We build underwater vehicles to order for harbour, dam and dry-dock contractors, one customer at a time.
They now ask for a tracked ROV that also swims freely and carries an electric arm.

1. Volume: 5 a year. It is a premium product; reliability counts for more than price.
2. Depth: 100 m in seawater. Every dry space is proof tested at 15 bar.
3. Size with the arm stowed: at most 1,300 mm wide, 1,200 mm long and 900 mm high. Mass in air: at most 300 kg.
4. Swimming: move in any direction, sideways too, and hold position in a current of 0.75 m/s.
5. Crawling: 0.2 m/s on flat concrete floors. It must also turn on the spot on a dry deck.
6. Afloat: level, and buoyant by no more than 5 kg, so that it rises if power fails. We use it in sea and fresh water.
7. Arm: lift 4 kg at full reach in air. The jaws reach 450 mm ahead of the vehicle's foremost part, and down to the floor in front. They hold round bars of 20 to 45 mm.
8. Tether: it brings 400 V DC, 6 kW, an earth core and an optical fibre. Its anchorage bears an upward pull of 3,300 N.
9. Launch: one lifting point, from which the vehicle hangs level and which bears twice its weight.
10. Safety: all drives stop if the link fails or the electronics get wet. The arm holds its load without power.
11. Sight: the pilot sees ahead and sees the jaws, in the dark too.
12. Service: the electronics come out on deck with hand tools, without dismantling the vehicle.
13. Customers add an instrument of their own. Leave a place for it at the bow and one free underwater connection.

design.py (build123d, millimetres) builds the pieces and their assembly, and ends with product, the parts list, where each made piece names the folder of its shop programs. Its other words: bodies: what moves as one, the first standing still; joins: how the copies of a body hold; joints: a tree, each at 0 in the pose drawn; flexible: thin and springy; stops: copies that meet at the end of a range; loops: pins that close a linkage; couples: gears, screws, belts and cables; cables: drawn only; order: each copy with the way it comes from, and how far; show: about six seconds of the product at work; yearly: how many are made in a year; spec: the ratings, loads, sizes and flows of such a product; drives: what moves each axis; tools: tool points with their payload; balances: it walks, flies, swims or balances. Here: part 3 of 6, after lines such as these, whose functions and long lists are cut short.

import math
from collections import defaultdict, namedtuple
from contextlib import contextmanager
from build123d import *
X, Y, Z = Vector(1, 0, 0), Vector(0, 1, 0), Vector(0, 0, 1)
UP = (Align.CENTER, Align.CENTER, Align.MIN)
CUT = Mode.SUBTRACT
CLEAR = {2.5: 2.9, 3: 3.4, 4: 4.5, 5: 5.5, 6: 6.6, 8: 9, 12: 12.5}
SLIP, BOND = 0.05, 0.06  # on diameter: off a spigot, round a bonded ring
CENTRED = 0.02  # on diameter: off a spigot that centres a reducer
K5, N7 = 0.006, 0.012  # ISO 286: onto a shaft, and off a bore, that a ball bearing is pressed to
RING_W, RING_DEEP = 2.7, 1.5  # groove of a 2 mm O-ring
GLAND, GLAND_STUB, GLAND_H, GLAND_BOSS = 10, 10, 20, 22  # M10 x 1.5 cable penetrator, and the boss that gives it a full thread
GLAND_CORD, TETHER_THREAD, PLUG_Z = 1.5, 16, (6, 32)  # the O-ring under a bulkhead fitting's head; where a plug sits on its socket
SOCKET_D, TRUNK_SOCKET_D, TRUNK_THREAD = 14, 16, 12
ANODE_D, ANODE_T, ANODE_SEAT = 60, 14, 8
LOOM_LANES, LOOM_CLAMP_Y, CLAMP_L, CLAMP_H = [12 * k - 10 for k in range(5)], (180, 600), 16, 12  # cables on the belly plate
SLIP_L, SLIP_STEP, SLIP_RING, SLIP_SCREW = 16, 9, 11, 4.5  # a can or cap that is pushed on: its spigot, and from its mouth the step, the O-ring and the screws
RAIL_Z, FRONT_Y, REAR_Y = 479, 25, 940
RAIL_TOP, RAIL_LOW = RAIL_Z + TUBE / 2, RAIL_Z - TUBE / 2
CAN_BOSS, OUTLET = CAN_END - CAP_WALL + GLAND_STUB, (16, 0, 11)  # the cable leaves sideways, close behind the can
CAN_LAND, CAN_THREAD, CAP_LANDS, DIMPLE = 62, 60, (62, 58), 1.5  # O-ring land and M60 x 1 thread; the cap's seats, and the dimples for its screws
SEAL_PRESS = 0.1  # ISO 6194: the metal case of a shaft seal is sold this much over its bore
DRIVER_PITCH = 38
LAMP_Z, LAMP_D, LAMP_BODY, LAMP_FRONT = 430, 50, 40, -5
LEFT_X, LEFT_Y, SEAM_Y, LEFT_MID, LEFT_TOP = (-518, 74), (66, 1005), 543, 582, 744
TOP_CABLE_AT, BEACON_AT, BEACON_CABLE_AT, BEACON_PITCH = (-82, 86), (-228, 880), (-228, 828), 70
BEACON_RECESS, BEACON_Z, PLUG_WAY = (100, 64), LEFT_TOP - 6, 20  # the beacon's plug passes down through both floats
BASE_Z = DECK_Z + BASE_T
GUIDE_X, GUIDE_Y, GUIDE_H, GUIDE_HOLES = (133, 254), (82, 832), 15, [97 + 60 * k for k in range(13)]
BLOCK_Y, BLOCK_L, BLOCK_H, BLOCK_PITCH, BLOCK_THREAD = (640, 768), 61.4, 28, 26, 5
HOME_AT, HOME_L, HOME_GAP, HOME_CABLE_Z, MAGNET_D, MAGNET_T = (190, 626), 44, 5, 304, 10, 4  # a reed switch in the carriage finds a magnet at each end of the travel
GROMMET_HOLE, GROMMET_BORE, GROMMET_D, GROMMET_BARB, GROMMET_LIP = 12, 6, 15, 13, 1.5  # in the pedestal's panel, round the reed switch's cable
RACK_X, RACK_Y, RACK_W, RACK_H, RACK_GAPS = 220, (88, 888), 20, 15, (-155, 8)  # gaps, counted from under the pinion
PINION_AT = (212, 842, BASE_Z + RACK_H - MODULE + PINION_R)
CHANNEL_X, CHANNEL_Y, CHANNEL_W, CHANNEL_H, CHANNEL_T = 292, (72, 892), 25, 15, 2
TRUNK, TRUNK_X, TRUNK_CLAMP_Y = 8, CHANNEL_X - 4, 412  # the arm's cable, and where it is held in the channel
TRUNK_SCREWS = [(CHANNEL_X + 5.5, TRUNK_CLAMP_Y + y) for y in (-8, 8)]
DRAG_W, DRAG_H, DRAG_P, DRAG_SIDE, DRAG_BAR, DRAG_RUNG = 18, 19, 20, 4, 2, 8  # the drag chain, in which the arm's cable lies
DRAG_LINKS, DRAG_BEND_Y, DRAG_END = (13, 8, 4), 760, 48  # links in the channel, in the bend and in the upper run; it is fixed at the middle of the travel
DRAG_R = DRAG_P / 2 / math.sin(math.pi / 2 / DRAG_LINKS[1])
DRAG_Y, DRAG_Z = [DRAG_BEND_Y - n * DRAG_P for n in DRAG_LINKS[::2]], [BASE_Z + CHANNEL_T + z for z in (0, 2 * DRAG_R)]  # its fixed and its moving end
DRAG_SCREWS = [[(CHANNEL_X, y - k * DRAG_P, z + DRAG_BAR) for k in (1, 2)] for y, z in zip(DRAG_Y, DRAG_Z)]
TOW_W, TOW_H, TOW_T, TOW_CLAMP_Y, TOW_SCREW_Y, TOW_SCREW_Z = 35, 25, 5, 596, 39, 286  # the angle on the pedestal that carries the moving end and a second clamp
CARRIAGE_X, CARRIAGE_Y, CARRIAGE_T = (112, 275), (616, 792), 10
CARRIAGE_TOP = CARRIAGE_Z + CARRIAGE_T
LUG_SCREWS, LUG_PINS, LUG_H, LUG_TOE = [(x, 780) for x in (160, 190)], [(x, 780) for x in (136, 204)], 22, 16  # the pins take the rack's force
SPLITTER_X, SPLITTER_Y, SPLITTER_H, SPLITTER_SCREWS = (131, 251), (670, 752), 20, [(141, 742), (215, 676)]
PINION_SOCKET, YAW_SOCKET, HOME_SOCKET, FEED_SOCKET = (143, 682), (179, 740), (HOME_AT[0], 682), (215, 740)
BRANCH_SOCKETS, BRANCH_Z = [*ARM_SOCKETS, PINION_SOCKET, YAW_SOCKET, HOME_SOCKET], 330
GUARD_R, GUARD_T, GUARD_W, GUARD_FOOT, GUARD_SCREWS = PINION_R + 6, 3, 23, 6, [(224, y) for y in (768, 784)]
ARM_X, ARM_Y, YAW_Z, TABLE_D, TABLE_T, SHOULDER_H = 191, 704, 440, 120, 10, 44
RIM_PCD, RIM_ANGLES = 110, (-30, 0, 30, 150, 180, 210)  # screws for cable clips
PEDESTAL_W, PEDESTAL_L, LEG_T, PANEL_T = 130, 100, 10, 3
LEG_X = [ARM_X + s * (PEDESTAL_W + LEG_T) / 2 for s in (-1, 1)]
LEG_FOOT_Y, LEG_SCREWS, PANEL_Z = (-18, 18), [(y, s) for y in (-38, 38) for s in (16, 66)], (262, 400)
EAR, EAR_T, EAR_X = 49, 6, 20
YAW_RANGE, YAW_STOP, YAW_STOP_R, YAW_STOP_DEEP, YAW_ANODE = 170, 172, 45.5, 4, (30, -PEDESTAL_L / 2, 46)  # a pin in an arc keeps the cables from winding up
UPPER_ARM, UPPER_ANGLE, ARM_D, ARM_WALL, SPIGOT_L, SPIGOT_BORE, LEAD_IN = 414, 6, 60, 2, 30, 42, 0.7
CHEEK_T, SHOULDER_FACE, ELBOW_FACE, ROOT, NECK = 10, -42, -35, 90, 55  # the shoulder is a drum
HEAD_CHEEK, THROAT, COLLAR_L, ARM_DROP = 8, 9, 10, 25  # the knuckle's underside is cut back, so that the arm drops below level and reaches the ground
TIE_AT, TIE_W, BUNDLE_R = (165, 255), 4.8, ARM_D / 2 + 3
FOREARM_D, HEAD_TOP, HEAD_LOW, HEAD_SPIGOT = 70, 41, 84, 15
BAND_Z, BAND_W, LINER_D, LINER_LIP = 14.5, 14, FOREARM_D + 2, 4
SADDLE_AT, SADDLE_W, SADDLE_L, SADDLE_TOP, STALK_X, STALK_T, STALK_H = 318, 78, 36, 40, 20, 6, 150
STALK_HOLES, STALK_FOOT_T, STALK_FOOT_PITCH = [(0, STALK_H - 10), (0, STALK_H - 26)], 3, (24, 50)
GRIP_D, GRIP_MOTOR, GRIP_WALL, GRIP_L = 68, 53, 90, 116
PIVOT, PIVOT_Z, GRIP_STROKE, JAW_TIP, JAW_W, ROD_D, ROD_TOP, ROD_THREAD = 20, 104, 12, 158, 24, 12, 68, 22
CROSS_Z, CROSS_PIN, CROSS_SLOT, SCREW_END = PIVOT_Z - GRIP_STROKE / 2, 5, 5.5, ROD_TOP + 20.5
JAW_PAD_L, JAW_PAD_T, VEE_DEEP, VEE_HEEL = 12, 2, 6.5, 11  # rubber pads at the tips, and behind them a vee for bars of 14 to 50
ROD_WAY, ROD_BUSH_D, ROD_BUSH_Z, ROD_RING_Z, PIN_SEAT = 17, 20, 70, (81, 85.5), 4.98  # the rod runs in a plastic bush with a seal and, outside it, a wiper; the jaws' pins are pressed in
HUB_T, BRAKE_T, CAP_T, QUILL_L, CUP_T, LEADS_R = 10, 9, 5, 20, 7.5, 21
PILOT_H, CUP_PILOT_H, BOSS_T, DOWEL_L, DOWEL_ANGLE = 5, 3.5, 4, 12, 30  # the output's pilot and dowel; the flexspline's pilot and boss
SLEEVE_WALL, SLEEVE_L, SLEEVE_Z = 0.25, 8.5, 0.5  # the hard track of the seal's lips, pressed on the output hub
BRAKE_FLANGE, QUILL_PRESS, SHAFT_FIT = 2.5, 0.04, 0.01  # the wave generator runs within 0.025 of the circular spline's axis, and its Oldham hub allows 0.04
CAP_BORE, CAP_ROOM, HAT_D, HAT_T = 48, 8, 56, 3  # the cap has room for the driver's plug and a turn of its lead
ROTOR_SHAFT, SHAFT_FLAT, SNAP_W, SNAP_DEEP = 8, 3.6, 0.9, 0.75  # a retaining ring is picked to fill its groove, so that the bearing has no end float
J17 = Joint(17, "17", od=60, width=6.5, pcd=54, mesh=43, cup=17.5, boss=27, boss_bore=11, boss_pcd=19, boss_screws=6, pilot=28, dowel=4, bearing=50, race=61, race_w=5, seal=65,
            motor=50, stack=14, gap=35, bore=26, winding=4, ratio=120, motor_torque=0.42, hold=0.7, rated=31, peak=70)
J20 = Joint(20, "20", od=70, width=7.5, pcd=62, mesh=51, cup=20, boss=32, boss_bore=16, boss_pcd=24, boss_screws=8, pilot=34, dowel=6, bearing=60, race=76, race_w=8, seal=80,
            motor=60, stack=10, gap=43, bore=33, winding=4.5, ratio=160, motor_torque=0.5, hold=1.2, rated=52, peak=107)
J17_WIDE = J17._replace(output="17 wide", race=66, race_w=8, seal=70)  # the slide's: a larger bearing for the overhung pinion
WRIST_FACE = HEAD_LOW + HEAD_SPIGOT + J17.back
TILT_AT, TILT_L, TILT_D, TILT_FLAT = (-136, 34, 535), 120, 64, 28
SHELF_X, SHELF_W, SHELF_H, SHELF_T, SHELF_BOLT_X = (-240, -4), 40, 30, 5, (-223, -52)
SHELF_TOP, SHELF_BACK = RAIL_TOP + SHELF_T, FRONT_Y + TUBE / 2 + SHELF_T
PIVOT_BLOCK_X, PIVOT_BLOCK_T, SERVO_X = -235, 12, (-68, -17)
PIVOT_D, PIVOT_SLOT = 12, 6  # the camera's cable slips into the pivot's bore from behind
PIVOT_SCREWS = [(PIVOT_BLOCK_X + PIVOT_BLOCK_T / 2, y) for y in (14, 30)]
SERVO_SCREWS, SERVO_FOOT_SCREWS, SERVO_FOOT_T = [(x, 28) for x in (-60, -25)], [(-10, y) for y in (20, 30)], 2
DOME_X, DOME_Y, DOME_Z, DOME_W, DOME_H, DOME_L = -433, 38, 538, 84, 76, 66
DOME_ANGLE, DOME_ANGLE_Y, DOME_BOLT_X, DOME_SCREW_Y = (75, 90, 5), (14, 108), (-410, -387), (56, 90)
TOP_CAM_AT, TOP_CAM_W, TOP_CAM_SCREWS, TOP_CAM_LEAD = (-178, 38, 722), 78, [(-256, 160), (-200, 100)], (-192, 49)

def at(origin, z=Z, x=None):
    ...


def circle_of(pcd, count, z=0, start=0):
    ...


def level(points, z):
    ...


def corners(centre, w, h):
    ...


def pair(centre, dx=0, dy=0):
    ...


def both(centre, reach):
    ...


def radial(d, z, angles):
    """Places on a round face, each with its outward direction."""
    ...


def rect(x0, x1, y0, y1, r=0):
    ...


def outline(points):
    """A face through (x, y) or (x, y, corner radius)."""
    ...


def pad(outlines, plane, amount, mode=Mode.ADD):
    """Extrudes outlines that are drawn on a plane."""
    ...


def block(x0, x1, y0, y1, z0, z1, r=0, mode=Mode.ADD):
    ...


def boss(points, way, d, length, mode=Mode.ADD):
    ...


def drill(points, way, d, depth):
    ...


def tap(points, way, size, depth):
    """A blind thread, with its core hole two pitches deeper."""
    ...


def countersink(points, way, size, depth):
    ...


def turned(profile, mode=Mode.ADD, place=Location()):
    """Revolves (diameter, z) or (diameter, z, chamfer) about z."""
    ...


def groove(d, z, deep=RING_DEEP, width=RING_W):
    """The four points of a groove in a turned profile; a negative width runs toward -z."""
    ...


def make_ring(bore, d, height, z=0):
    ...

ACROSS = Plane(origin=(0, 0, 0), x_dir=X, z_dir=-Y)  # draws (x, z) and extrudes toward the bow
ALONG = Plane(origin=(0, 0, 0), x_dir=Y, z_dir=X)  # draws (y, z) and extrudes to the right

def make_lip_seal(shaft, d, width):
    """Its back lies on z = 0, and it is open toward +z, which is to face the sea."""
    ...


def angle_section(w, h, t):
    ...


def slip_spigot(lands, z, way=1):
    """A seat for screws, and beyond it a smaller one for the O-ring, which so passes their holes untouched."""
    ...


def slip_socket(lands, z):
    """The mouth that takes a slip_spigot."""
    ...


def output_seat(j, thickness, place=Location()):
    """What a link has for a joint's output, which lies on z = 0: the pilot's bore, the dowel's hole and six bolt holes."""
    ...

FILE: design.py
def drag_joints():
    """The drag chain's pivots from the fixed end on, each with x along the chain and y across it."""
    (lower, bend, upper), centre = DRAG_LINKS, Vector(CHANNEL_X, DRAG_BEND_Y, (sum(DRAG_Z) + DRAG_H) / 2)
    stations = [(k * DRAG_P, 0) for k in range(lower, 0, -1)] + [(0, 180 * k / bend) for k in range(bend)] + [(k * DRAG_P, 180) for k in range(upper + 1)]
    return [Pos(centre - Y * run) * Rot(turn, 0, 0) * at((0, 0, -DRAG_R), -Z, Y) for run, turn in stations]


def make_drag_chain(towed=False):  # the links roll from one run to the other; they are drawn as a fixed and a towed part
    inside, parting = DRAG_W - 2 * DRAG_SIDE, (DRAG_Y[1] - DRAG_END, DRAG_BEND_Y, DRAG_Z[1] - 1, DRAG_Z[1] + DRAG_H + 1)

    def band(height, width, mode):
        with BuildSketch(ALONG.offset(CHANNEL_X), mode=Mode.PRIVATE) as sketch:
            with BuildLine():
                (fixed, moving), (low, high) = (y - DRAG_END for y in DRAG_Y), (z + DRAG_H / 2 for z in DRAG_Z)
                Line((fixed, low), (DRAG_BEND_Y, low))
                ThreePointArc((DRAG_BEND_Y, low), (DRAG_BEND_Y + DRAG_R, low + DRAG_R), (DRAG_BEND_Y, high))
                Line((DRAG_BEND_Y, high), (moving, high))
            trace(line_width=height)
        extrude(sketch.sketch, amount=width / 2, both=True, mode=mode)

    with BuildPart() as chain:
        band(DRAG_H, DRAG_W, Mode.ADD)
        band(DRAG_H - 2 * DRAG_BAR, inside, CUT)
        with Locations(*drag_joints()):
            Box(DRAG_P - DRAG_RUNG, inside, DRAG_H + 2, mode=CUT)
            with Locations(*[(0, s * DRAG_W / 2, 0) for s in (-1, 1)]):
                Box(1, 2, DRAG_H + 2, mode=CUT)  # the seam between two links
        for y, z, screws in zip(DRAG_Y, DRAG_Z, DRAG_SCREWS):  # the end brackets are open at the top
            block(*both(CHANNEL_X, inside / 2), y - DRAG_END, y, z + DRAG_BAR, z + DRAG_H, mode=CUT)
            countersink(screws, -Z, 3, DRAG_BAR)
        block(*both(CHANNEL_X, DRAG_W), *parting, mode=Mode.INTERSECT if towed else CUT)
    return chain.part


TOW_X, TOW_Y = LEG_X[1] + LEG_T / 2, (TOW_CLAMP_Y - CLAMP_L - 2, ARM_Y + PEDESTAL_L / 2)
TOW_CLAMP = Pos(CHANNEL_X, TOW_CLAMP_Y, DRAG_Z[1]) * Rot(0, 0, 180) * Pos(-TRUNK_X, -TRUNK_CLAMP_Y, 0)
TOW_CLAMP_SCREWS = [(TOW_CLAMP * Pos(x, y, CLAMP_H)).position for x, y in TRUNK_SCREWS]


def make_tow_bracket():  # an angle along x, which becomes the vehicle's y; z is down
    with BuildPart() as bracket:
        pad([angle_section(TOW_W, TOW_H, TOW_T)], ALONG.offset(TOW_Y[0]), TOW_Y[1] - TOW_Y[0])
        for screws, size in ((DRAG_SCREWS[1], 3), (TOW_CLAMP_SCREWS, 4)):
            drill([(y, x - TOW_X, 0) for x, y, _ in screws], Z, size, TOW_T)
        drill([(y, 0, DRAG_Z[1] - TOW_SCREW_Z) for y in both(ARM_Y, TOW_SCREW_Y)], Y, CLEAR[4], TOW_T)
    return bracket.part


SPLITTER_SOCKETS = [(p, SOCKET_D) for p in BRANCH_SOCKETS] + [(FEED_SOCKET, TRUNK_SOCKET_D)]


def make_cable_splitter():
    with BuildPart() as splitter:
        block(*SPLITTER_X, *SPLITTER_Y, 0, SPLITTER_H, 4)
        for point, d in SPLITTER_SOCKETS:
            turned([(0, 0), (d + 3, 0), (d + 3, PLUG_Z[0]), (d, PLUG_Z[0]), (d, 16, 1), (0, 16)], place=Pos(*point, SPLITTER_H))
        drill(level(SPLITTER_SCREWS, 0), Z, CLEAR[4], SPLITTER_H)
    return splitter.part


def make_pinion_guard():  # about the pinion's axis
    low, foot = BASE_Z + RACK_H + 3 - PINION_AT[2], CARRIAGE_TOP - PINION_AT[2]
    screws = [Vector(x, y, CARRIAGE_TOP) - Vector(PINION_AT) for x, y in GUARD_SCREWS]
    with BuildPart() as guard:
        block(1, GUARD_W, screws[0].Y - 8, GUARD_T - GUARD_R, foot, foot + GUARD_FOOT)
        for r, width, mode in ((GUARD_R, GUARD_W, Mode.ADD), (GUARD_R - GUARD_T, GUARD_W - GUARD_T, CUT)):
            with BuildSketch(ALONG):
                Circle(r)
                Rectangle(2 * r, -low, align=(Align.CENTER, Align.MAX))
                split(bisect_by=Plane.XZ.offset(-low), keep=Keep.BOTTOM)
            extrude(amount=width, mode=mode)
        drill(screws, Z, CLEAR[4], GUARD_FOOT)
    return guard.part


BLOCK_SCREWS = [p for x in GUIDE_X for y in BLOCK_Y for p in corners((x, y), BLOCK_PITCH, BLOCK_PITCH)]
LEG_FEET = [(x, ARM_Y + y) for x in LEG_X for y in LEG_FOOT_Y]


def make_carriage_plate():
    with BuildPart() as plate:
        block(*CARRIAGE_X, *CARRIAGE_Y, 0, CARRIAGE_T, 5)
        drill(level(BLOCK_SCREWS, 0), Z, CLEAR[4], CARRIAGE_T)
        drill(level(BLOCK_SCREWS, CARRIAGE_T), -Z, 8, 4.5)
        drill(level(LEG_FEET, 0), Z, CLEAR[5], CARRIAGE_T)
        drill(level(LEG_FEET, 0), Z, 9.5, 5.5)
        drill(level(LUG_SCREWS, 0), Z, 6, CARRIAGE_T)
        drill(level(LUG_PINS, 0), Z, 5, CARRIAGE_T)
        drill(level([HOME_AT], 0), Z, CLEAR[8], CARRIAGE_T)
        drill(level(SPLITTER_SCREWS + GUARD_SCREWS, 0), Z, 4, CARRIAGE_T)
    return plate.part


LEG_H = YAW_Z - 1 - CARRIAGE_TOP


def make_pedestal_leg():
    with BuildPart() as leg:
        pad([[(-PEDESTAL_L / 2, 0), (PEDESTAL_L / 2, 0), (PEDESTAL_L / 2, LEG_H, 8), (-PEDESTAL_L / 2, LEG_H, 8)]], ALONG.offset(-LEG_T / 2), LEG_T)
        pad([rect(-28, 28, 35, 110, 15)], ALONG.offset(-LEG_T / 2), LEG_T, CUT)
        drill([(-LEG_T / 2, y, YAW_Z - s - CARRIAGE_TOP) for y, s in LEG_SCREWS], X, CLEAR[6], LEG_T)
        tap([(0, y, 0) for y in LEG_FOOT_Y], Z, 5, 13)
        tap([(0, -PEDESTAL_L / 2, z - CARRIAGE_TOP) for z in PANEL_Z], Y, 4, 9)
        drill([(-LEG_T / 2, y, TOW_SCREW_Z - CARRIAGE_TOP) for y in both(0, TOW_SCREW_Y)], X, 4, LEG_T)
    return leg.part


def make_pedestal_panel():
    w = PEDESTAL_W / 2 + LEG_T
    with BuildPart() as panel:
        pad([[(-w, 2, 2), (w, 2, 2), (w, LEG_H, 12), (-w, LEG_H, 12)]], Plane.XY, PANEL_T)
        drill([(x - ARM_X, z - CARRIAGE_TOP, 0) for x in LEG_X for z in PANEL_Z], Z, CLEAR[4], PANEL_T)
        drill([(HOME_AT[0] - ARM_X, HOME_CABLE_Z - CARRIAGE_TOP, 0)], Z, GROMMET_HOLE, PANEL_T)
    return panel.part


def make_grommet():
    low, high = -GROMMET_LIP, PANEL_T + GROMMET_LIP
    with BuildPart() as grommet:
        turned([(GROMMET_BORE, low), (GROMMET_HOLE - 1, low), (GROMMET_BARB, 0), (GROMMET_HOLE, 0), (GROMMET_HOLE, PANEL_T), (GROMMET_D, PANEL_T), (GROMMET_D, high, 0.7), (GROMMET_BORE, high)])
    return grommet.part


# ---------------------------------------------------------------- arm joints: z runs from the output face inward

def joint_bore(j, end):
    """Seats of seal, retaining ring, crossed roller bearing, circular spline and motor carrier."""
    recess = j.race_end + 4
    return [(j.seal + 1, 1), (j.seal, 1.5), (j.seal, 8), (j.race_seat, 8, 0.4), *groove(j.race_seat, HUB_T - SNAP_W, -SNAP_DEEP, SNAP_W), (j.race_seat, j.race_end), (j.race - 4, j.race_end), (j.race - 4, recess),
            (j.mesh + 3, recess), (j.mesh + 3, j.spline), (j.od, j.spline), (j.od, j.web), (j.od + 2, j.web), (j.od + 2, end - 0.7), (j.od + 3.4, end)]


def spline_screws(j, z):
    """Eleven of the circular spline's twelve holes; the first takes the motor carrier's pin."""
    return circle_of(j.pcd, 12, z)[1:]


def bore_joint(j):
    turned([(0, 1), *joint_bore(j, j.end), (0, j.end)], CUT)
    tap(spline_screws(j, j.spline), -Z, 3, 6.2)
    tap(circle_of(j.od + 8, 4, j.end, 45), -Z, 3, 7)


def drum(j, plan, blend):
    """A joint's barrel, blended into a neck or foot."""
    with BuildSketch(Plane.XY.offset(1)) as sketch:
        Circle(j.r)
        add(outline(plan))
        fillet([v for v in sketch.vertices() if abs(math.hypot(v.X, v.Y) - j.r) < 1e-4 and abs(v.Y) > 1e-3], blend)
    extrude(sketch.sketch, amount=j.end - 1, dir=Z)

def make_yaw_housing():
    with BuildPart() as housing:
        block(-PEDESTAL_W / 2, PEDESTAL_W / 2, -PEDESTAL_L / 2, PEDESTAL_L / 2, 1, J20.end, 3)
        bore_joint(J20)
        for s in (-1, 1):
            tap([(s * PEDESTAL_W / 2, y, z) for y, z in LEG_SCREWS], -s * X, 6, 12)
        tap([YAW_ANODE], Y, 6, 9.5)
        drill([(YAW_STOP_R, 0, 1)], Z, 6, 12.5)
    return housing.part


RIM_SCREWS = [point for point, _ in radial(RIM_PCD, TABLE_T, RIM_ANGLES)]


def make_turntable():
    with BuildPart() as table:
        Cylinder(TABLE_D / 2, TABLE_T, align=UP)
        output_seat(J20, TABLE_T)
        with BuildSketch() as arc:
            SlotArc(Edge.make_circle(YAW_STOP_R, start_angle=-YAW_STOP, end_angle=YAW_STOP), 7)
        extrude(arc.sketch, amount=YAW_STOP_DEEP, dir=Z, mode=CUT)
        drill(circle_of(J20.output_pcd, 6, TABLE_T), -Z, 8, 4)
        drill(level(corners((0, 0), 2 * EAR_X, 2 * EAR), 0), Z, 5, TABLE_T)
        drill(RIM_SCREWS, -Z, 3, TABLE_T)
    return table.part


def make_shoulder_housing():  # its foot lies toward -y
    low, ear = -SHOULDER_H, EAR + 8
    with BuildPart() as housing:
        drum(J20, [(-ear, low), (ear, low), (ear, low + EAR_T), (34, low + EAR_T, 8.5), (34, -20), (-34, -20), (-34, low + EAR_T, 8.5), (-ear, low + EAR_T)], 8.5)
        bore_joint(J20)
        countersink([(x, low + EAR_T, z) for z, x in corners((-SHOULDER_FACE, 0), 2 * EAR_X, 2 * EAR)], -Y, 5, EAR_T)
    return housing.part


SPIGOT_D = ARM_D - 2 * ARM_WALL - 0.2


def spigot_screws(root, way):
    """Four screws round the arm tube, which lies along x: their heads' places and directions."""
    return [(Vector(root + way * SPIGOT_L / 2, 0, 0) + out * ARM_D / 2, out) for out in (Y, Z, -Y, -Z)]


def arm_spigot(root, way, z):
    turned([(SPIGOT_BORE, 0), (SPIGOT_D, 0), (SPIGOT_D, SPIGOT_L, LEAD_IN), (SPIGOT_BORE, SPIGOT_L)], place=at((root, 0, z), way * X))
    for point, out in spigot_screws(root, way):
        drill([point + Z * z], -out, 5, ARM_D / 2)


def make_elbow_housing():  # its neck lies toward +x
    with BuildPart() as housing:
        drum(J17, rect(10, NECK, -ARM_D / 2, ARM_D / 2), 8)
        arm_spigot(NECK, 1, -ELBOW_FACE)
        bore_joint(J17)
    return housing.part


SLIDE_LUG = PINION_AT[2] - CARRIAGE_TOP  # how far the pinion's axis stands over the carriage


def make_slide_housing():  # its lug lies toward -x, and y is down
    reach = PINION_AT[1] - LUG_SCREWS[0][1]
    with BuildPart() as housing:
        drum(J17_WIDE, rect(-reach - LUG_TOE, -10, SLIDE_LUG - LUG_H, SLIDE_LUG), 6.5)
        bore_joint(J17_WIDE)
        for holes, d in ((LUG_SCREWS, CLEAR[6]), (LUG_PINS, 5)):
            drill([(-reach, SLIDE_LUG, PINION_AT[0] - x) for x, _ in holes], -Y, d, LUG_H)
    return housing.part


WRIST_END, WRIST_RING = J17.back + HEAD_SPIGOT, J17.back + 3
WRIST_SCREWS = [(out * FOREARM_D / 2 + Z * (WRIST_END - 4), out) for out in (X, Y, -X, -Y)]


def make_wrist_housing():
    *seats, land, mouth = joint_bore(J17, WRIST_END)
    with BuildPart() as housing:
        turned([*seats, *groove(J17.od + 2, WRIST_RING, -RING_DEEP), land, mouth, (FOREARM_D, WRIST_END, 0.5), (FOREARM_D, 1, 0.5)])
        tap(spline_screws(J17, J17.spline), -Z, 3, 6.2)
        for point, out in WRIST_SCREWS:
            drill([point], -out, CLEAR[3], 5)
    return housing.part


def output_hub(j):
    seat, top, pilot, centre = j.bearing + 0.015, j.race_end + 3, j.pilot - 0.03, j.boss_bore - 0.02
    land = j.track - 2 * SLEEVE_WALL + 0.06
    with BuildPart() as hub:
        turned([(0, -PILOT_H), (pilot, -PILOT_H, 0.5), (pilot, 0), (land, 0, 0.5), (land, HUB_T), (seat, HUB_T), *groove(seat, j.race_end, SNAP_DEEP + 0.01, SNAP_W), (seat, top, 0.5),
                (j.mesh + 2, top, 0.5), (j.mesh + 2, HUB_T), (centre, HUB_T), (centre, HUB_T + CUP_PILOT_H, 0.4), (3, HUB_T + CUP_PILOT_H), (3, 2), (0, 2)])
        tap(circle_of(j.output_pcd, 6), Z, 4, 7.2)
        drill([j.dowel_at], Z, j.dowel, DOWEL_L / 2 + 0.5)
        tap(circle_of(j.boss_pcd, j.boss_screws, HUB_T, 30), -Z, 5, 11.2)
    return hub.part


def motor_carrier(j):  # the brake's threads also take the puller that draws the motor out
    land = j.od + 2 - CENTRED
    with BuildPart() as carrier:
        turned([(20, j.web - 3, 0.5), (27, j.web - 3, 0.5), (27, j.web), (land, j.web, 0.5), (land, j.brake, 0.3), (j.motor + BOND, j.brake, 0.3),
                (j.motor + BOND, j.stator), (j.motor - 3, j.stator), (j.motor - 3, j.web + 2.5), (20, j.web + 2.5)])
        drill([(j.pcd / 2, 0, j.web)], Z, 3.5, 5)
        tap(level(j.brake_screws, j.brake), -Z, 3, 7)
    return carrier.part


def shaft_flats(j):
    """For the set screws of the wave generator, and of rotor cup and brake hub."""
    return both(j.set_screw[2], 1.7), (j.collar + 2, j.back)


def rotor_shaft(j):
    slip, close, seat = ROTOR_SHAFT - 0.03, ROTOR_SHAFT - SHAFT_FIT, ROTOR_SHAFT + K5
    with BuildPart() as shaft:
        turned([(4.6, j.spline - 6), (close, j.spline - 6, 0.4), (close, j.web - 4.5), (seat, j.web - 3), (seat, j.collar), (10, j.collar), (10, j.collar + 0.5), (slip, j.collar + 0.5), (slip, j.back - 1, 0.4), (4.6, j.back - 1)])
        for low, high in shaft_flats(j):
            block(SHAFT_FLAT, 5, -5, 5, low, high, mode=CUT)
    return shaft.part


def joint_cap(j):
    land, roof = j.od + 2 - SLIP, j.end + CAP_ROOM
    with BuildPart() as cap:
        turned([(CAP_BORE, j.back), (land, j.back, 0.5), *groove(land, j.back + 2), (land, j.end), (2 * j.r, j.end), (2 * j.r, j.end + CAP_T, 0.5), (HAT_D, j.end + CAP_T), (HAT_D, roof + HAT_T, 1),
                (GLAND_BOSS, roof + HAT_T), (GLAND_BOSS, j.gland, 0.5), (GLAND, j.gland), (GLAND, roof), (CAP_BORE, roof)])
        drill(circle_of(j.od + 8, 4, j.end, 45), Z, CLEAR[3], CAP_T)
    return cap.part


CUP_SCREW = QUILL_L - 2.5 + CUP_T / 2  # from the carrier's web


def rotor_cup(j):
    seat, top, shoulder = j.bore - 0.04, j.collar + 0.5 + CUP_T, j.stator + j.stack + 2
    with BuildPart() as cup:
        turned([(ROTOR_SHAFT, j.collar + 0.5), (23, j.collar + 0.5), (23, j.stator - 2), (seat, j.stator - 2, 0.4), (seat, shoulder), (j.bore + 3, shoulder), (j.bore + 3, top, 0.4), (ROTOR_SHAFT, top, 0.3)])
        drill([(0, 0, j.web + CUP_SCREW)], X, 3, j.bore)
    return cup.part


def make_output_hub_17():
    return output_hub(J17)


def make_output_hub_17_wide():
    return output_hub(J17_WIDE)


def make_output_hub_20():
    return output_hub(J20)


def make_motor_carrier_17():
    return motor_carrier(J17)


def make_motor_carrier_20():
    return motor_carrier(J20)


def make_rotor_shaft_17():
    return rotor_shaft(J17)


def make_rotor_shaft_20():
    return rotor_shaft(J20)


def make_rotor_cup_17():
    return rotor_cup(J17)


def make_rotor_cup_20():
    return rotor_cup(J20)


def make_joint_cap_17():
    return joint_cap(J17)


def make_joint_cap_20():
    return joint_cap(J20)


def make_bearing_quill():
    seat = 16 - N7
    with BuildPart() as quill:
        turned([(seat, 0, 0.3), (20 + QUILL_PRESS, 0, 0.4), (20 + QUILL_PRESS, 5.5), (22, 5.5), (22, 7), (20, 7), (20, QUILL_L, 0.4), (seat, QUILL_L, 0.3), (seat, QUILL_L - 5), (13.5, QUILL_L - 5), (13.5, 5), (seat, 5)])
    return quill.part


def make_circular_spline(j):
    with BuildPart() as ring:
        turned([(j.mesh + 0.1, j.spline), (j.od - CENTRED, j.spline, 0.5), (j.od - CENTRED, j.spline + j.width, 0.5), (j.mesh + 0.1, j.spline + j.width)])
        drill(circle_of(j.pcd, 12, j.spline), Z, 3.5, j.width)
    return ring.part


def make_flexspline(j):
    d, top = j.mesh - 0.1, j.spline + j.width
    with BuildPart() as cup:
        turned([(j.boss_bore, HUB_T), (j.boss, HUB_T), (j.boss, HUB_T + 0.5), (d - 0.6, HUB_T + 0.5, 2), (d - 0.6, j.spline), (d, j.spline), (d, top), (d - 1.8, top), (d - 1.8, HUB_T + 1.1, 1.7), (j.boss, HUB_T + 1.1), (j.boss, HUB_T + BOSS_T), (j.boss_bore, HUB_T + BOSS_T)])
        drill(circle_of(j.boss_pcd, j.boss_screws, HUB_T, 30), Z, CLEAR[5], BOSS_T)
    return cup.part


def make_wave_generator(j):
    top, d = j.spline + j.width, j.mesh - 2
    with BuildPart() as plug:
        turned([(8, j.spline - 6), (16, j.spline - 6), (16, j.spline), (d, j.spline), (d, top), (d - 3, top), (d - 3, top - 3), (d - 9, top - 3), (d - 9, top), (10, top), (10, top + 0.5), (8, top + 0.5)])
        drill([j.set_screw], -X, 3, 8)
    return plug.part


def make_retaining_ring(bore, d, gap):
    with BuildPart() as ring:
        add(make_ring(bore, d, SNAP_W))
        block(0, d, -gap / 2, gap / 2, 0, SNAP_W, mode=CUT)
    return ring.part


def make_bore_ring(j):
    return make_retaining_ring(j.race - 3, j.race + 2 * SNAP_DEEP - 0.04, 12)


def make_inner_race(j):
    return make_ring(j.bearing, (j.bearing + j.race) / 2 - 0.1, j.race_w)


def make_outer_race(j):
    return make_ring((j.bearing + j.race) / 2, j.race, j.race_w)


def make_seal_sleeve(j):
    return make_ring(j.track - 2 * SLEEVE_WALL, j.track, SLEEVE_L, SLEEVE_Z)


def make_joint_seal(j):
    return make_lip_seal(j.track, j.seal + SEAL_PRESS, 7)


BRAKE_SCREW = (SHAFT_FLAT + 3, 0, 4)


def make_brake_hub():
    with BuildPart() as hub:
        add(make_ring(ROTOR_SHAFT, 13.9, BRAKE_T - 1))
        drill([(0, 0, BRAKE_SCREW[2])], X, 3, 7)
    return hub.part


def make_brake(j):
    with BuildPart() as brake:
        turned([(14, 0), (j.motor - 3, 0), (j.motor - 3, -1), (j.motor, -1), (j.motor, 0), (j.od + 1.5, 0), (j.od + 1.5, BRAKE_FLANGE), (j.motor + 2, BRAKE_FLANGE), (j.motor + 2, BRAKE_T), (14, BRAKE_T)])
        drill(j.brake_screws, Z, CLEAR[3], BRAKE_FLANGE)
        drill(level(j.brake_screws, BRAKE_FLANGE), Z, 6.5, BRAKE_T)
        drill(level(pair((0, 0), DRIVER_PITCH), BRAKE_T), -Z, 2.5, 6)
        drill([(0, LEADS_R, -1)], Z, 7, BRAKE_T + 1)  # the motor's leads pass here
    return brake.part


def make_shoulder_knuckle():  # z = 0 lies on the joint's output, the arm along +x, and y is down
    def neck(start):
        return [(start, -ARM_D / 2), (ROOT, -ARM_D / 2), (ROOT, ARM_D / 2), (ROOT - COLLAR_L, ARM_D / 2), (ROOT - COLLAR_L, THROAT, 10.5), (start, THROAT)]

    with BuildPart() as knuckle:
        with BuildSketch() as cheek:
            Circle(J20.r - 2)
            add(outline(neck(0)))
            fillet([v for v in cheek.vertices() if 0 < v.X < J20.r - 3 and abs(v.Y) > 1], 10.5)
        extrude(amount=-CHEEK_T)
        pad([neck(J20.r + 4)], Plane.XY, ARM_D / 2 - SHOULDER_FACE)
        arm_spigot(ROOT, 1, -SHOULDER_FACE)
        output_seat(J20, CHEEK_T, at((0, 0, 0), -Z, X))
        drill(circle_of(J20.output_pcd, 6, -CHEEK_T), Z, 8, 4)
    return knuckle.part


def make_arm_tube():
    with BuildPart() as part:
        boss([(ROOT, 0, 0)], X, ARM_D, UPPER_ARM - NECK - ROOT)
        drill([(ROOT, 0, 0)], X, ARM_D - 2 * ARM_WALL, UPPER_ARM - NECK - ROOT)
        for point, out in spigot_screws(ROOT, 1) + spigot_screws(UPPER_ARM - NECK, -1):
            drill([point], -out, CLEAR[5], 2 * ARM_WALL)
    return part.part


def make_cable_tie():  # round the arm tube, which lies along x, and the cables on its right
    with BuildPart() as tie:
        for grow, mode in ((1.3, Mode.ADD), (0, CUT)):
            with BuildSketch(ALONG.offset(-TIE_W / 2)):
                Circle(ARM_D / 2 + grow)
                with Locations((0, ARM_D / 2 - 16)):
                    Circle(23 + grow)
                make_hull()
            extrude(amount=TIE_W, mode=mode)
        block(-4, 4, -4, 4, -ARM_D / 2 - 5.6, -ARM_D / 2 - 0.6)
    return tie.part


HEAD_GLAND, HEAD_ROOM = (-14, FOREARM_D / 2, 11 - HEAD_LOW), 40


def make_forearm_head():  # the elbow's axis lies along x
    r, low = FOREARM_D / 2, -HEAD_LOW - HEAD_SPIGOT
    with BuildPart() as head:
        with BuildSketch(Plane.XY.offset(-HEAD_LOW)):
            Circle(r)
            add(outline([(0, -r), (0, r), (ELBOW_FACE - HEAD_CHEEK, r), (ELBOW_FACE - HEAD_CHEEK, -r + 12), (ELBOW_FACE + 12, -r)]))
        extrude(amount=HEAD_LOW + r)
        with BuildSketch(ALONG.offset(-50)):  # seen from the side: a round top, and straight sides at front and back
            Circle(r)
            add(outline([(-r, 0), (-r, -HEAD_LOW), (r, -HEAD_LOW), (r, 0)]))
        extrude(amount=100, mode=Mode.INTERSECT)
        pad([[(-r - 1, 40), (-r - 1, -HEAD_LOW), (-12, -HEAD_TOP), (12, -HEAD_TOP), (r + 1, -62), (r + 1, 40)]], ALONG.offset(ELBOW_FACE), 80, CUT)
        turned([(0, -HEAD_LOW), (J17.od + 2 - SLIP, -HEAD_LOW), (J17.od + 2 - SLIP, low, 0.7), (48, low), (48, low + 7.5), (0, low + 7.5)])
        drill([(0, 0, low + 7.5)], Z, HEAD_ROOM, 28)
        drill([HEAD_GLAND], -Y, GLAND, GLAND_STUB + 1)
        drill([HEAD_GLAND], -Y, 8.5, r)
        for point, out in WRIST_SCREWS:
            tap([point - Z * WRIST_FACE - out * 4], -out, 3, 7)
        output_seat(J17, HEAD_CHEEK, at((ELBOW_FACE, 0, 0), -X, Y))
        drill([(ELBOW_FACE - HEAD_CHEEK, u, v) for u, v, _ in circle_of(J17.output_pcd, 6)], X, 8, 2)
    return head.part


def make_band_clamp():
    with BuildPart() as band:
        add(make_ring(LINER_D, LINER_D + 2, BAND_W))
        boss([(-LINER_D / 2 - 5, -12, BAND_W / 2)], Y, 9, 24)
        boss([(-LINER_D / 2 - 5, -17, BAND_W / 2)], Y, 6, 5)
    return band.part


def make_band_liner():
    lip, end = LINER_D + 5, BAND_W + LINER_LIP
    with BuildPart() as liner:
        turned([(FOREARM_D, -LINER_LIP), (lip, -LINER_LIP, 1), (lip, 0), (LINER_D, 0), (LINER_D, BAND_W), (lip, BAND_W), (lip, end, 1), (FOREARM_D, end)])
    return liner.part


STRAP = ARM_D + 4  # between the legs of the U-bolt
STALK_FOOT_Z, STALK_FOOT_SCREWS = SADDLE_TOP - STALK_FOOT_T, corners((0, 0), *STALK_FOOT_PITCH)


def make_camera_saddle():  # on the arm tube, which lies along x; z is up
    with BuildPart() as saddle:
        block(-SADDLE_L / 2, SADDLE_L / 2, -SADDLE_W / 2, SADDLE_W / 2, 20, STALK_FOOT_Z)
        drill([(-SADDLE_L / 2, 0, 0)], X, ARM_D, SADDLE_L)
        drill(level(pair((0, 0), dy=STRAP), 0), Z, CLEAR[4], STALK_FOOT_Z)
        tap(level(STALK_FOOT_SCREWS, STALK_FOOT_Z), -Z, 4, 8)
    return saddle.part


def make_stalk_foot():
    with BuildPart() as foot:
        block(-SADDLE_L / 2, SADDLE_L / 2, -SADDLE_W / 2, SADDLE_W / 2, 0, STALK_FOOT_T, 2)
        drill(level(STALK_FOOT_SCREWS + pair((0, 0), dy=STRAP), 0), Z, CLEAR[4], STALK_FOOT_T)
    return foot.part


def make_u_bolt():
    r, top = STRAP / 2, SADDLE_TOP + 8
    with BuildPart() as bolt:
        with BuildLine(Plane.YZ) as path:
            Line((r, top), (r, 0))
            ThreePointArc((r, 0), (0, -r), (-r, 0))
            Line((-r, 0), (-r, top))
        with BuildSketch(Plane(origin=(0, r, top))):
            Circle(2)
        sweep(path=path.line)
    return bolt.part


def make_camera_stalk():
    with BuildPart() as stalk:
        pad([[(-14, 0), (14, 0), (9, STALK_H, 5), (-9, STALK_H, 5)]], Plane.XY, STALK_T)
        drill(level(STALK_HOLES, 0), Z, 4, STALK_T)
    return stalk.part


ARM_CAM = Location((-52, STALK_H - 10, STALK_T - 1), (0, 0, -40)) * at((0, 0, 0), Y, X)  # on the stalk


def make_arm_camera():
    with BuildPart() as camera:
        turned([(0, -38), (30, -38), (30, -40), (42, -40, 2), (42, 34, 4), (18, 34), (18, 44), (11, 44), (11, 54), (0, 54)], place=ARM_CAM)
    return camera.part


def make_arm_camera_band():
    with BuildPart() as band:
        turned([(42, -7), (47, -7), (47, 7), (42, 7)], place=ARM_CAM)
        block(-42, 7, STALK_H - 32, STALK_H - 2, STALK_T, STALK_T + 3, 3)
        for s in (-1, 1):  # the band's screws
            boss([(ARM_CAM * Pos(0, s * 22, z)).position for z in (-4, 4)], -s * Z, 4.5, 5)
        turned([(0, -50), (42, -50), (42, 50), (0, 50)], CUT, ARM_CAM)
        drill(level(STALK_HOLES, STALK_T), Z, CLEAR[4], 3)
    return band.part


# ---------------------------------------------------------------- gripper: z runs from the wrist's output to the tips

GRIP_SCREWS = radial(GRIP_D, 5, (30, 150, 270))
GRIP_GLAND, GRIP_WAY_X, GRIP_PLATE_T, GRIP_MOTOR_PITCH, GRIP_PLATE_PITCH = (GRIP_D / 2 - 2, 0, 75), 20, 3, 22, 44
GRIP_FLOOR, THRUST_Z, FACE_RING = GRIP_MOTOR + GRIP_PLATE_T, 62, 43.6  # the lead screw's ball bearing; the groove that seals the adapter's screws


def make_gripper_adapter():
    with BuildPart() as adapter:
        turned([(0, 0), *slip_spigot(CAP_LANDS, 0), (50, SLIP_L), (50, 10), (0, 10)])
        add(make_ring(FACE_RING, FACE_RING + 2 * RING_W, RING_DEEP), mode=CUT)
        output_seat(J17, 10)
        for point, out in GRIP_SCREWS:
            tap([point - out * (GRIP_D - CAP_LANDS[0]) / 2], -out, 4, 8.5)
    return adapter.part


def gripper_blank():
    mouth = ROD_BUSH_D + 2  # a lead-in for the bush and its O-ring, below the floor of the jaws' slot
    with BuildPart() as blank:
        turned([*slip_socket(CAP_LANDS, 0)[::-1], (GRIP_D, 0, 0.5), (GRIP_D, GRIP_WALL - 4), (GRIP_D - 8, GRIP_L, 1), (mouth, GRIP_L), (mouth, GRIP_WALL), (ROD_BUSH_D, GRIP_WALL - 2.5), (ROD_BUSH_D, ROD_BUSH_Z),
                (ROD_WAY, ROD_BUSH_Z), (ROD_WAY, ROD_TOP), (19, ROD_TOP), (19, THRUST_Z + 5), (21 - N7, THRUST_Z + 5), (21 - N7, THRUST_Z, 0.3), (30, THRUST_Z), (30, GRIP_FLOOR), (CAP_LANDS[1], GRIP_FLOOR)])
    return blank.part


def make_gripper_body():
    with BuildPart() as body:
        add(gripper_blank())
        block(-40, 40, -JAW_W / 2 - 0.2, JAW_W / 2 + 0.2, GRIP_WALL, GRIP_L, mode=CUT)
        drill([(x, -GRIP_D / 2, PIVOT_Z) for x in both(0, PIVOT)], Y, PIN_SEAT, GRIP_D)
        with BuildSketch(ACROSS) as guide:  # the cross pin runs in these, and their ends stop the jaws as they open
            with Locations((0, PIVOT_Z - 0.5)):
                SlotCenterToCenter(GRIP_STROKE + 1, CROSS_SLOT, rotation=90)
        extrude(guide.sketch, amount=GRIP_D / 2, both=True, mode=CUT)
        tap(level(pair((0, 0), dy=GRIP_PLATE_PITCH), GRIP_FLOOR), Z, 3, 7)
        drill([GRIP_GLAND], X, 21, 3)
        tap([GRIP_GLAND], -X, GLAND, GLAND_STUB + 0.5)
        drill([(GRIP_WAY_X, 0, GRIP_FLOOR)], Z, 9, GRIP_GLAND[2] + 6 - GRIP_FLOOR)  # the motor's leads
        for point, out in GRIP_SCREWS:
            drill([point], -out, CLEAR[4], 4)
    return body.part


def make_rod_bush():  # the sea presses it onto its shoulder
    d, bore = ROD_BUSH_D + 0.08, ROD_D + SLIP
    with BuildPart() as bush:
        turned([(bore, ROD_BUSH_Z), (d, ROD_BUSH_Z, 0.7), *groove(d, ROD_BUSH_Z + 3), (d, GRIP_WALL), (bore, GRIP_WALL, 0.5),
                *(p for z in ROD_RING_Z[::-1] for p in groove(bore, z, -RING_DEEP)[::-1])])
    return bush.part


def make_gripper_motor_plate():
    with BuildPart() as plate:
        block(-10, 10, -26, 26, 0, GRIP_PLATE_T, 5)
        drill([(0, 0, 0)], Z, 6.2, GRIP_PLATE_T)
        drill(level(pair((0, 0), dy=GRIP_MOTOR_PITCH) + pair((0, 0), dy=GRIP_PLATE_PITCH), 0), Z, CLEAR[3], GRIP_PLATE_T)
    return plate.part


def make_gripper_motor():
    with BuildPart() as motor:
        turned([(0, 11), (28, 11, 1), (28, GRIP_MOTOR), (5.04, GRIP_MOTOR), (5.04, GRIP_MOTOR - 6), (0, GRIP_MOTOR - 6)])
        drill(level(pair((0, 0), dy=GRIP_MOTOR_PITCH), GRIP_MOTOR), -Z, 3, 6)
    return motor.part


def make_gripper_motor_shaft():
    with BuildPart() as shaft:
        boss([(0, 0, GRIP_MOTOR - 5.9)], Z, 4.98, 16.9)
        block(2, 3, -3, 3, GRIP_MOTOR + 3, GRIP_MOTOR + 12, mode=CUT)
    return shaft.part


SCREW_TOP = GRIP_FLOOR + 1.1
SCREW_SET = (7, 0, (SCREW_TOP + THRUST_Z) / 2)


def make_lead_screw():  # its collar bears on the ball bearing as the jaws grip, and on a washer as they open
    with BuildPart() as screw:
        turned([(5, SCREW_TOP, 0.3), (14.5, SCREW_TOP, 0.3), (14.5, THRUST_Z), (12 + K5, THRUST_Z), (12 + K5, ROD_TOP - 0.5, 0.3), (4.6, ROD_TOP - 0.5), (4.6, ROD_TOP + 1.5), (6, ROD_TOP + 1.5),
                (6, SCREW_END, 0.6), (0, SCREW_END), (0, GRIP_MOTOR + 12), (5, GRIP_MOTOR + 12)])
        drill([(0, 0, SCREW_SET[2])], X, 3, 8)
    return screw.part


def make_push_rod(d=ROD_D - SLIP):
    with BuildPart() as rod:
        turned([(0, ROD_TOP), (d - 1, ROD_TOP), (d, ROD_TOP + 1), (d, CROSS_Z + 6, 0.7), (0, CROSS_Z + 6)])
        tap([(0, 0, ROD_TOP)], Z, 6, ROD_THREAD)
        drill([(0, -ROD_D / 2, CROSS_Z)], Y, PIN_SEAT, ROD_D)
    return rod.part


TAIL = Vector(-PIVOT, CROSS_Z - PIVOT_Z).normalized()  # from a jaw's pivot to the cross pin

JAW_FACE, PAD_HEEL = JAW_PAD_T - PIVOT, JAW_TIP - PIVOT_Z - JAW_PAD_L
VEE_Y = PAD_HEEL - VEE_DEEP


def make_jaw():  # drawn flat about its pivot; y points to the tip
    tip, thick, pin = JAW_TIP - PIVOT_Z, JAW_W / 2, Vector(-PIVOT, CROSS_Z - PIVOT_Z)
    with BuildPart() as jaw:
        pad([[(-7, -7, 4), (7, -7, 6), (8, 16, 15), (0, 38, 15), (-13, tip, 3), (JAW_FACE, tip), (JAW_FACE, PAD_HEEL), (JAW_FACE + VEE_DEEP, VEE_Y, 4), (JAW_FACE, VEE_Y - VEE_HEEL, 1), (-7, 13, 8)]], Plane.XY.offset(-thick), JAW_W)
        with BuildSketch(Plane.XY.offset(ROD_D / 2 + 0.5)):
            SlotCenterPoint((pin.X / 2, pin.Y / 2), (pin.X, pin.Y), 13.5)
        extrude(amount=thick - ROD_D / 2 - 0.5)
        with BuildSketch(Plane.XY.offset(-thick)):
            SlotCenterPoint((pin.X, pin.Y), (pin.X + TAIL.X, pin.Y + TAIL.Y), CROSS_PIN + 0.1)
            Circle(2.55)
        extrude(amount=JAW_W, mode=CUT)
    return jaw.part


def make_jaw_pad():
    with BuildPart() as rubber:
        block(-PIVOT, JAW_FACE, PAD_HEEL, PAD_HEEL + JAW_PAD_L, -JAW_W / 2, JAW_W / 2)
    return rubber.part


# ---------------------------------------------------------------- cameras and lamps

def make_lamp():  # it shines toward -z
    with BuildPart() as lamp:
        turned([(0, 8), (26, 8), (26, 3), (30, 3), (30, 0), (LAMP_D, 0, 1), (LAMP_D, 28, 3), (LAMP_BODY, 28), (LAMP_BODY, 76, 2), (13, 76), (13, 86), (0, 86)])
    return lamp.part


def make_lamp_leds():
    with BuildPart() as leds:
        pad([rect(x - 3.6, x + 3.6, y - 3.6, y + 3.6, 1) for x, y in corners((0, 0), 8, 8)], Plane.XY.offset(7), -3)
        block(-9, 9, -9, 9, 7, 8)
    return leds.part


def make_heads(d, *rows):
    """The bright screw heads of a bought unit. A row is (places, direction)."""
    with BuildPart() as heads:
        for points, way in rows:
            boss(points, way, d, 0.4 * d)
            drill([Vector(p) + way * 0.15 * d for p in points], way, 0.45 * d, d)
    return heads.part


TILT_PORTS = [(x, -TILT_FLAT, 0) for x in (-31, 0, 31)]
TILT_HEADS = [([(x, -TILT_FLAT, z) for x in (-44, -18, 18, 44) for z in (-14, 14)], -Y), *(([(s * TILT_L / 2, y, z) for y, z, _ in circle_of(48, 6)], s * X) for s in (-1, 1))]
TILT_LEFT = PIVOT_BLOCK_X - TILT_AT[0]


def make_tilt_camera():
    half = TILT_L / 2
    with BuildPart() as head:
        turned([(0, TILT_LEFT), (PIVOT_D - SLIP, TILT_LEFT), (PIVOT_D - SLIP, TILT_LEFT + PIVOT_BLOCK_T + 0.3), (30, TILT_LEFT + PIVOT_BLOCK_T + 0.3), (30, -half), (TILT_D, -half, 4), (TILT_D, half, 4), (30, half), (30, half + 7.5), (10, half + 7.5),
                (10, half - 8), (0, half - 8)], place=at((0, 0, 0), X))
        block(-half + 5, half - 5, -TILT_D, 4 - TILT_FLAT, -TILT_D, TILT_D, mode=CUT)
        pad([rect(-52, 52, -20, 20, 6)], ACROSS.offset(TILT_FLAT - 4), 4)
        drill(TILT_PORTS, Y, 22, 8)
        drill([(half + 3.5, 0, 15)], -Z, 4, 10.5)
    return head.part


def make_tilt_glass():
    with BuildPart() as glass:
        boss([Vector(p) + Y * 2 for p in TILT_PORTS], Y, 22, 2)
    return glass.part


def make_tilt_lights():
    with BuildPart() as lights:
        boss([Vector(p) + Y * 8 for p in TILT_PORTS[::2]], -Y, 9, 3.5)
    return lights.part


def make_tilt_servo():
    x0, x1 = (x - TILT_AT[0] for x in SERVO_X)
    with BuildPart() as servo:
        pad([rect(-18, 14, SHELF_TOP - TILT_AT[2], 16, 2)], ALONG.offset(x0), x1 - x0)
        boss([(x1 - 8, 0, 16)], Z, 11, 7)
        boss([(x1, y, z) for y in (-13, 9) for z in (-32, -11, 10)], X, 5, 3)
        block(x1, x1 + 12, -18, 2, SHELF_TOP - TILT_AT[2], SHELF_TOP - TILT_AT[2] + SERVO_FOOT_T)
        drill([Vector(x, y, SHELF_TOP) - Vector(TILT_AT) for x, y in SERVO_FOOT_SCREWS], Z, CLEAR[3], SERVO_FOOT_T)
        drill([(x0, 0, 0)], X, 10.04, 8)
        drill([Vector(x, y, SHELF_TOP) - Vector(TILT_AT) for x, y in SERVO_SCREWS], Z, 4, 9)
    return servo.part


def make_tilt_servo_shaft():
    with BuildPart() as shaft:
        boss([(TILT_L / 2 - 7, 0, 0)], X, 9.98, SERVO_X[0] - TILT_AT[0] - TILT_L / 2 + 14.9)
        block(TILT_L / 2 - 7, TILT_L / 2 + 7, -6, 6, 4.5, 6, mode=CUT)
    return shaft.part


def make_pivot_block():
    y, z = TILT_AT[1], TILT_AT[2] - SHELF_TOP
    with BuildPart() as pivot:
        pad([[(7, 0), (SHELF_BACK, 0), (y + 14, z + 14, 13), (y - 16, z + 14, 13)]], ALONG, PIVOT_BLOCK_T)
        drill([(0, y, z)], X, PIVOT_D, PIVOT_BLOCK_T)
        pad([rect(y, y + 20, *both(z, PIVOT_SLOT / 2))], ALONG, PIVOT_BLOCK_T, CUT)
        tap([(x - PIVOT_BLOCK_X, y, 0) for x, y in PIVOT_SCREWS], Z, 4, 9)
    return pivot.part


def make_camera_shelf():  # its corner lies on the x axis
    with BuildPart() as shelf:
        pad([[(-y, -z) for y, z in angle_section(SHELF_W, SHELF_H, SHELF_T)]], ALONG.offset(SHELF_X[0]), SHELF_X[1] - SHELF_X[0])
        drill([(x, 0, RAIL_Z - SHELF_TOP) for x in SHELF_BOLT_X], -Y, CLEAR[6], SHELF_T)
        countersink([(x, y - SHELF_BACK, -SHELF_T) for x, y in PIVOT_SCREWS + SERVO_SCREWS], Z, 4, SHELF_T)
        drill([(x, y - SHELF_BACK, 0) for x, y in SERVO_FOOT_SCREWS], -Z, 3, SHELF_T)
    return shelf.part


def make_dome_bracket():  # an angle along x, which becomes the vehicle's y
    w, h, t = DOME_ANGLE
    with BuildPart() as bracket:
        pad([[(-y, z) for y, z in angle_section(w, h, t)]], ALONG.offset(DOME_ANGLE_Y[0]), DOME_ANGLE_Y[1] - DOME_ANGLE_Y[0])
        drill([(FRONT_Y, DOME_X - t - x, 0) for x in DOME_BOLT_X], Z, CLEAR[6], t)
        drill([(y, 0, DOME_Z - RAIL_TOP) for y in DOME_SCREW_Y], -Y, CLEAR[5], t)
    return bracket.part


DOME_SCREWS = [(-DOME_W / 2, y - DOME_Y, 0) for y in DOME_SCREW_Y]


def make_dome_camera():
    with BuildPart() as camera:
        pad([rect(-DOME_W / 2, DOME_W / 2, -DOME_H / 2, DOME_H / 2, 5)], ACROSS, -DOME_L)
        turned([(0, 0), (74, 0), (74, 9, 2), (54, 9), (54, 3), (30, 3), (24, 16), (14, 16), (14, 13), (0, 13)], place=at((0, 0, 0), -Y))
        boss([(0, DOME_L, 0)], Y, 13, 8)
        drill(DOME_SCREWS, X, 5, 9)
    return camera.part


def make_dome():
    with BuildPart() as dome:
        with Locations((0, -3, 0)):
            Sphere(26.5)
            Sphere(24, mode=CUT)
        block(-30, 30, -3, 30, -30, 30, mode=CUT)
    return dome.part


def make_top_camera():  # about its pivot; it looks down
    with BuildPart() as camera:
        pad([[(-TOP_CAM_W, -16, 3), (-TOP_CAM_W + 6, -26, 4), (-44, -26, 4), (-36, -18), (0, -18, 3), (0, 18, 3), (-TOP_CAM_W, 18, 3)]], Plane.XY.offset(-54), 70)
        fillet(camera.faces().sort_by(Axis.Z)[-1].edges(), 2.5)
        block(-59, -57.5, -27, -24.5, -54, 16, mode=CUT)  # the seam of its case
        boss([(-TOP_CAM_W, 0, 0)], -X, 26, 8)
        boss([(-TOP_CAM_W / 2, 0, -54)], -Z, 26, 3)
        drill([(0, 0, 0)], -X, 6, 12)
    return camera.part


def make_top_camera_bracket():  # on the float's top
    x, y, z = TOP_CAM_AT
    with BuildPart() as bracket:
        pad([[(x - 88, 28, 3), (x - 56, 28, 2), (x - 56, 58, 4), (x - 24, 58, 4), (x - 24, 28, 2), (x + 14, 28, 3), (x + 14, 118, 5), (x - 52, 118, 8), (x - 62, 175, 5), (x - 92, 175, 5)]], Plane.XY, 12)
        pad([[(28, 12), (28, z - LEFT_TOP - 12, 8), (y + 14, z - LEFT_TOP - 12, 8), (y + 14, -8, 6), (64, 0), (64, 12)]], ALONG.offset(x), 14)
        drill([(x, y, z - LEFT_TOP)], X, CLEAR[6], 14)
        drill(level(TOP_CAM_SCREWS, 0), Z, 7, 12)
        drill(level([TOP_CAM_LEAD], 0), Z, 10, 12)
    return bracket.part


def make_beacon():
    with BuildPart() as beacon:
        turned([(0, 0), (52, 0), (58, 58), (56, 62), (48, 64), (0, 64)])
        block(-BEACON_PITCH / 2 - 8, BEACON_PITCH / 2 + 8, -9, 9, 0, 3, 6)
        boss([(0, -20, LEFT_TOP + 18 - BEACON_Z)], -Y, 12, 14)
        drill(level(pair((0, 0), BEACON_PITCH), 0), Z, 7, 3)
    return beacon.part


def make_cable_splice():
    with BuildPart() as splice:
        turned([(8, -18), (22, -18, 3), (22, 18, 3), (8, 18)])
    return splice.part


# ---------------------------------------------------------------- where every copy goes, and in what order

PLACES, BODIES = defaultdict(list), defaultdict(list, frame=[])
JOINS, JOINTS, COUPLES, DRIVES, LOOPS, STOPS, STEPS = [], [], [], [], [], [], [[]]
MOTORS = {}  # each motor's frame of reference and, on its axis, the face of its driver and the seat of its penetrator
OUTLETS = {}  # where a cable leaves an elbow penetrator, along x
HERE = Location()


def numbers(v):
    return [round(c, 4) + 0 for c in Vector(v)]

class Bench:
    """A frame of reference and the body that takes what is put there."""

    def __init__(self, place=HERE, body="frame"):
        self.place, self.body = place, body

    def on(self, place=HERE, body=None):
        return Bench(self.place * place, body or self.body)

    def point(self, p):
        return numbers((self.place * Pos(Vector(p))).position)

    def way(self, v):
        return numbers((self.place * Pos(Vector(v))).position - self.place.position)

    def copy(self, name, place=HERE, body=None):
        PLACES[name].append(self.place * place)
        BODIES[body or self.body].append(f"{name}-{len(PLACES[name])}")
        return BODIES[body or self.body][-1]

    def step(self, names, way=None, travel=None):
        if isinstance(travel, list):  # further moves, from its place outward
            how = {"path": [self.way(move) for move in (way * travel[0], *travel[1:])]}
        else:
            how = {} if way is None else {"in_place": way} if isinstance(way, str) else {"from": self.way(way), "travel": travel}
        STEPS[-1].append({"put": names, **how})
        return names

    def put(self, name, place=HERE, way=None, travel=120, body=None, join=None):
        copy = self.step([self.copy(name, place, body)], way, travel)[0]
        if join:
            JOINS.append([copy, *join])
        return copy

    def many(self, name, points, way, travel=30):
        return self.step([self.copy(name, at(p, way)) for p in points], way, travel)

    def screws(self, kind, size, length, points, way, travel=None):
        return self.many(f"{kind} screw {'' if kind == 'Tapping' else 'M'}{size}x{length}", points, way, travel or length + 3)

    def bolts(self, points, way, grip, length, sleeve=None):
        """M6 button screws with lock nuts."""
        if sleeve:
            self.many(sleeve, points, way)
        self.screws("Button", 6, length, points, way)
        self.many("Lock nut M6", [Vector(p) - way * grip for p in points], -way, length - grip + 3)

    def sleeved(self, points, way, length):
        """M6 button screws through a rail, each in its crush sleeve."""
        self.many("Crush sleeve", points, way)
        self.screws("Button", 6, length, points, way)

    def glands(self, name, points, way, size=GLAND):
        """Bulkhead fittings, each on its O-ring."""
        self.many(f"O-ring {size + 1}x{GLAND_CORD}", [Vector(p) + way * 0.38 * GLAND_CORD for p in points], way, 5)
        return self.many(name, points, way, GLAND_STUB + 3)

    def outlet(self, name, z, turn):
        """A motor's penetrator: straight, or an elbow that points `turn` degrees from x."""
        turned_to = self.on(Rot(0, 0, turn or 0))
        turned_to.glands("Penetrator" if turn is None else "Elbow penetrator", [(0, 0, z)], Z)
        OUTLETS[name] = turned_to.on(Pos(0, 0, z) * Pos(OUTLET))

    def plug(self, name, driver, z, seat):
        """The lead in a cap is plugged to its driver; the cap is then pushed home without turning."""
        self.put("Driver plug", Pos(0, 0, z), Z, 10, join=(driver, "press"))
        MOTORS[name] = self, z, seat

    def anodes(self, points, way):
        self.many("Anode", points, way, 10)
        self.screws("Cap", 6, 16, [Vector(p) + way * ANODE_SEAT for p in points], way)

    def spring_pin(self, d, length, middle, way, into):
        return self.put(f"Spring pin {d}x{length}", at(Vector(middle) - way * length / 2, way), way, length + 12, join=(into, "press"))

    def unit(self, parts, place=HERE, way=None, travel=120):
        """The parts of one bought unit: names, or (name, body)."""
        return self.step([self.copy(*((p, place) if isinstance(p, str) else (p[0], place, p[1]))) for p in parts], way, travel)

    def bearing(self, name, place, turning, way, travel):
        return self.unit([(f"{name} inner ring", turning), f"{name} outer ring"], place, way, travel)

    @contextmanager
    def group(self, name, way=None, travel=120):
        STEPS.append([])
        yield
        steps = STEPS.pop()
        STEPS[-1].append({"group": name, "steps": steps})
        self.step([f"@{name}"], way, travel)

    def hinge(self, name, moves=None, origin=(0, 0, 0), axis=Z, **more):
        JOINTS.append({"name": name, "type": "hinge", "on": self.body, "moves": moves or name, "at": self.point(origin), "axis": self.way(axis), **more})


def press(*pairs):
    JOINS.extend([a, b, "press"] for a, b in pairs)


def ring_at(z):
    return Pos(0, 0, z + RING_W / 2)
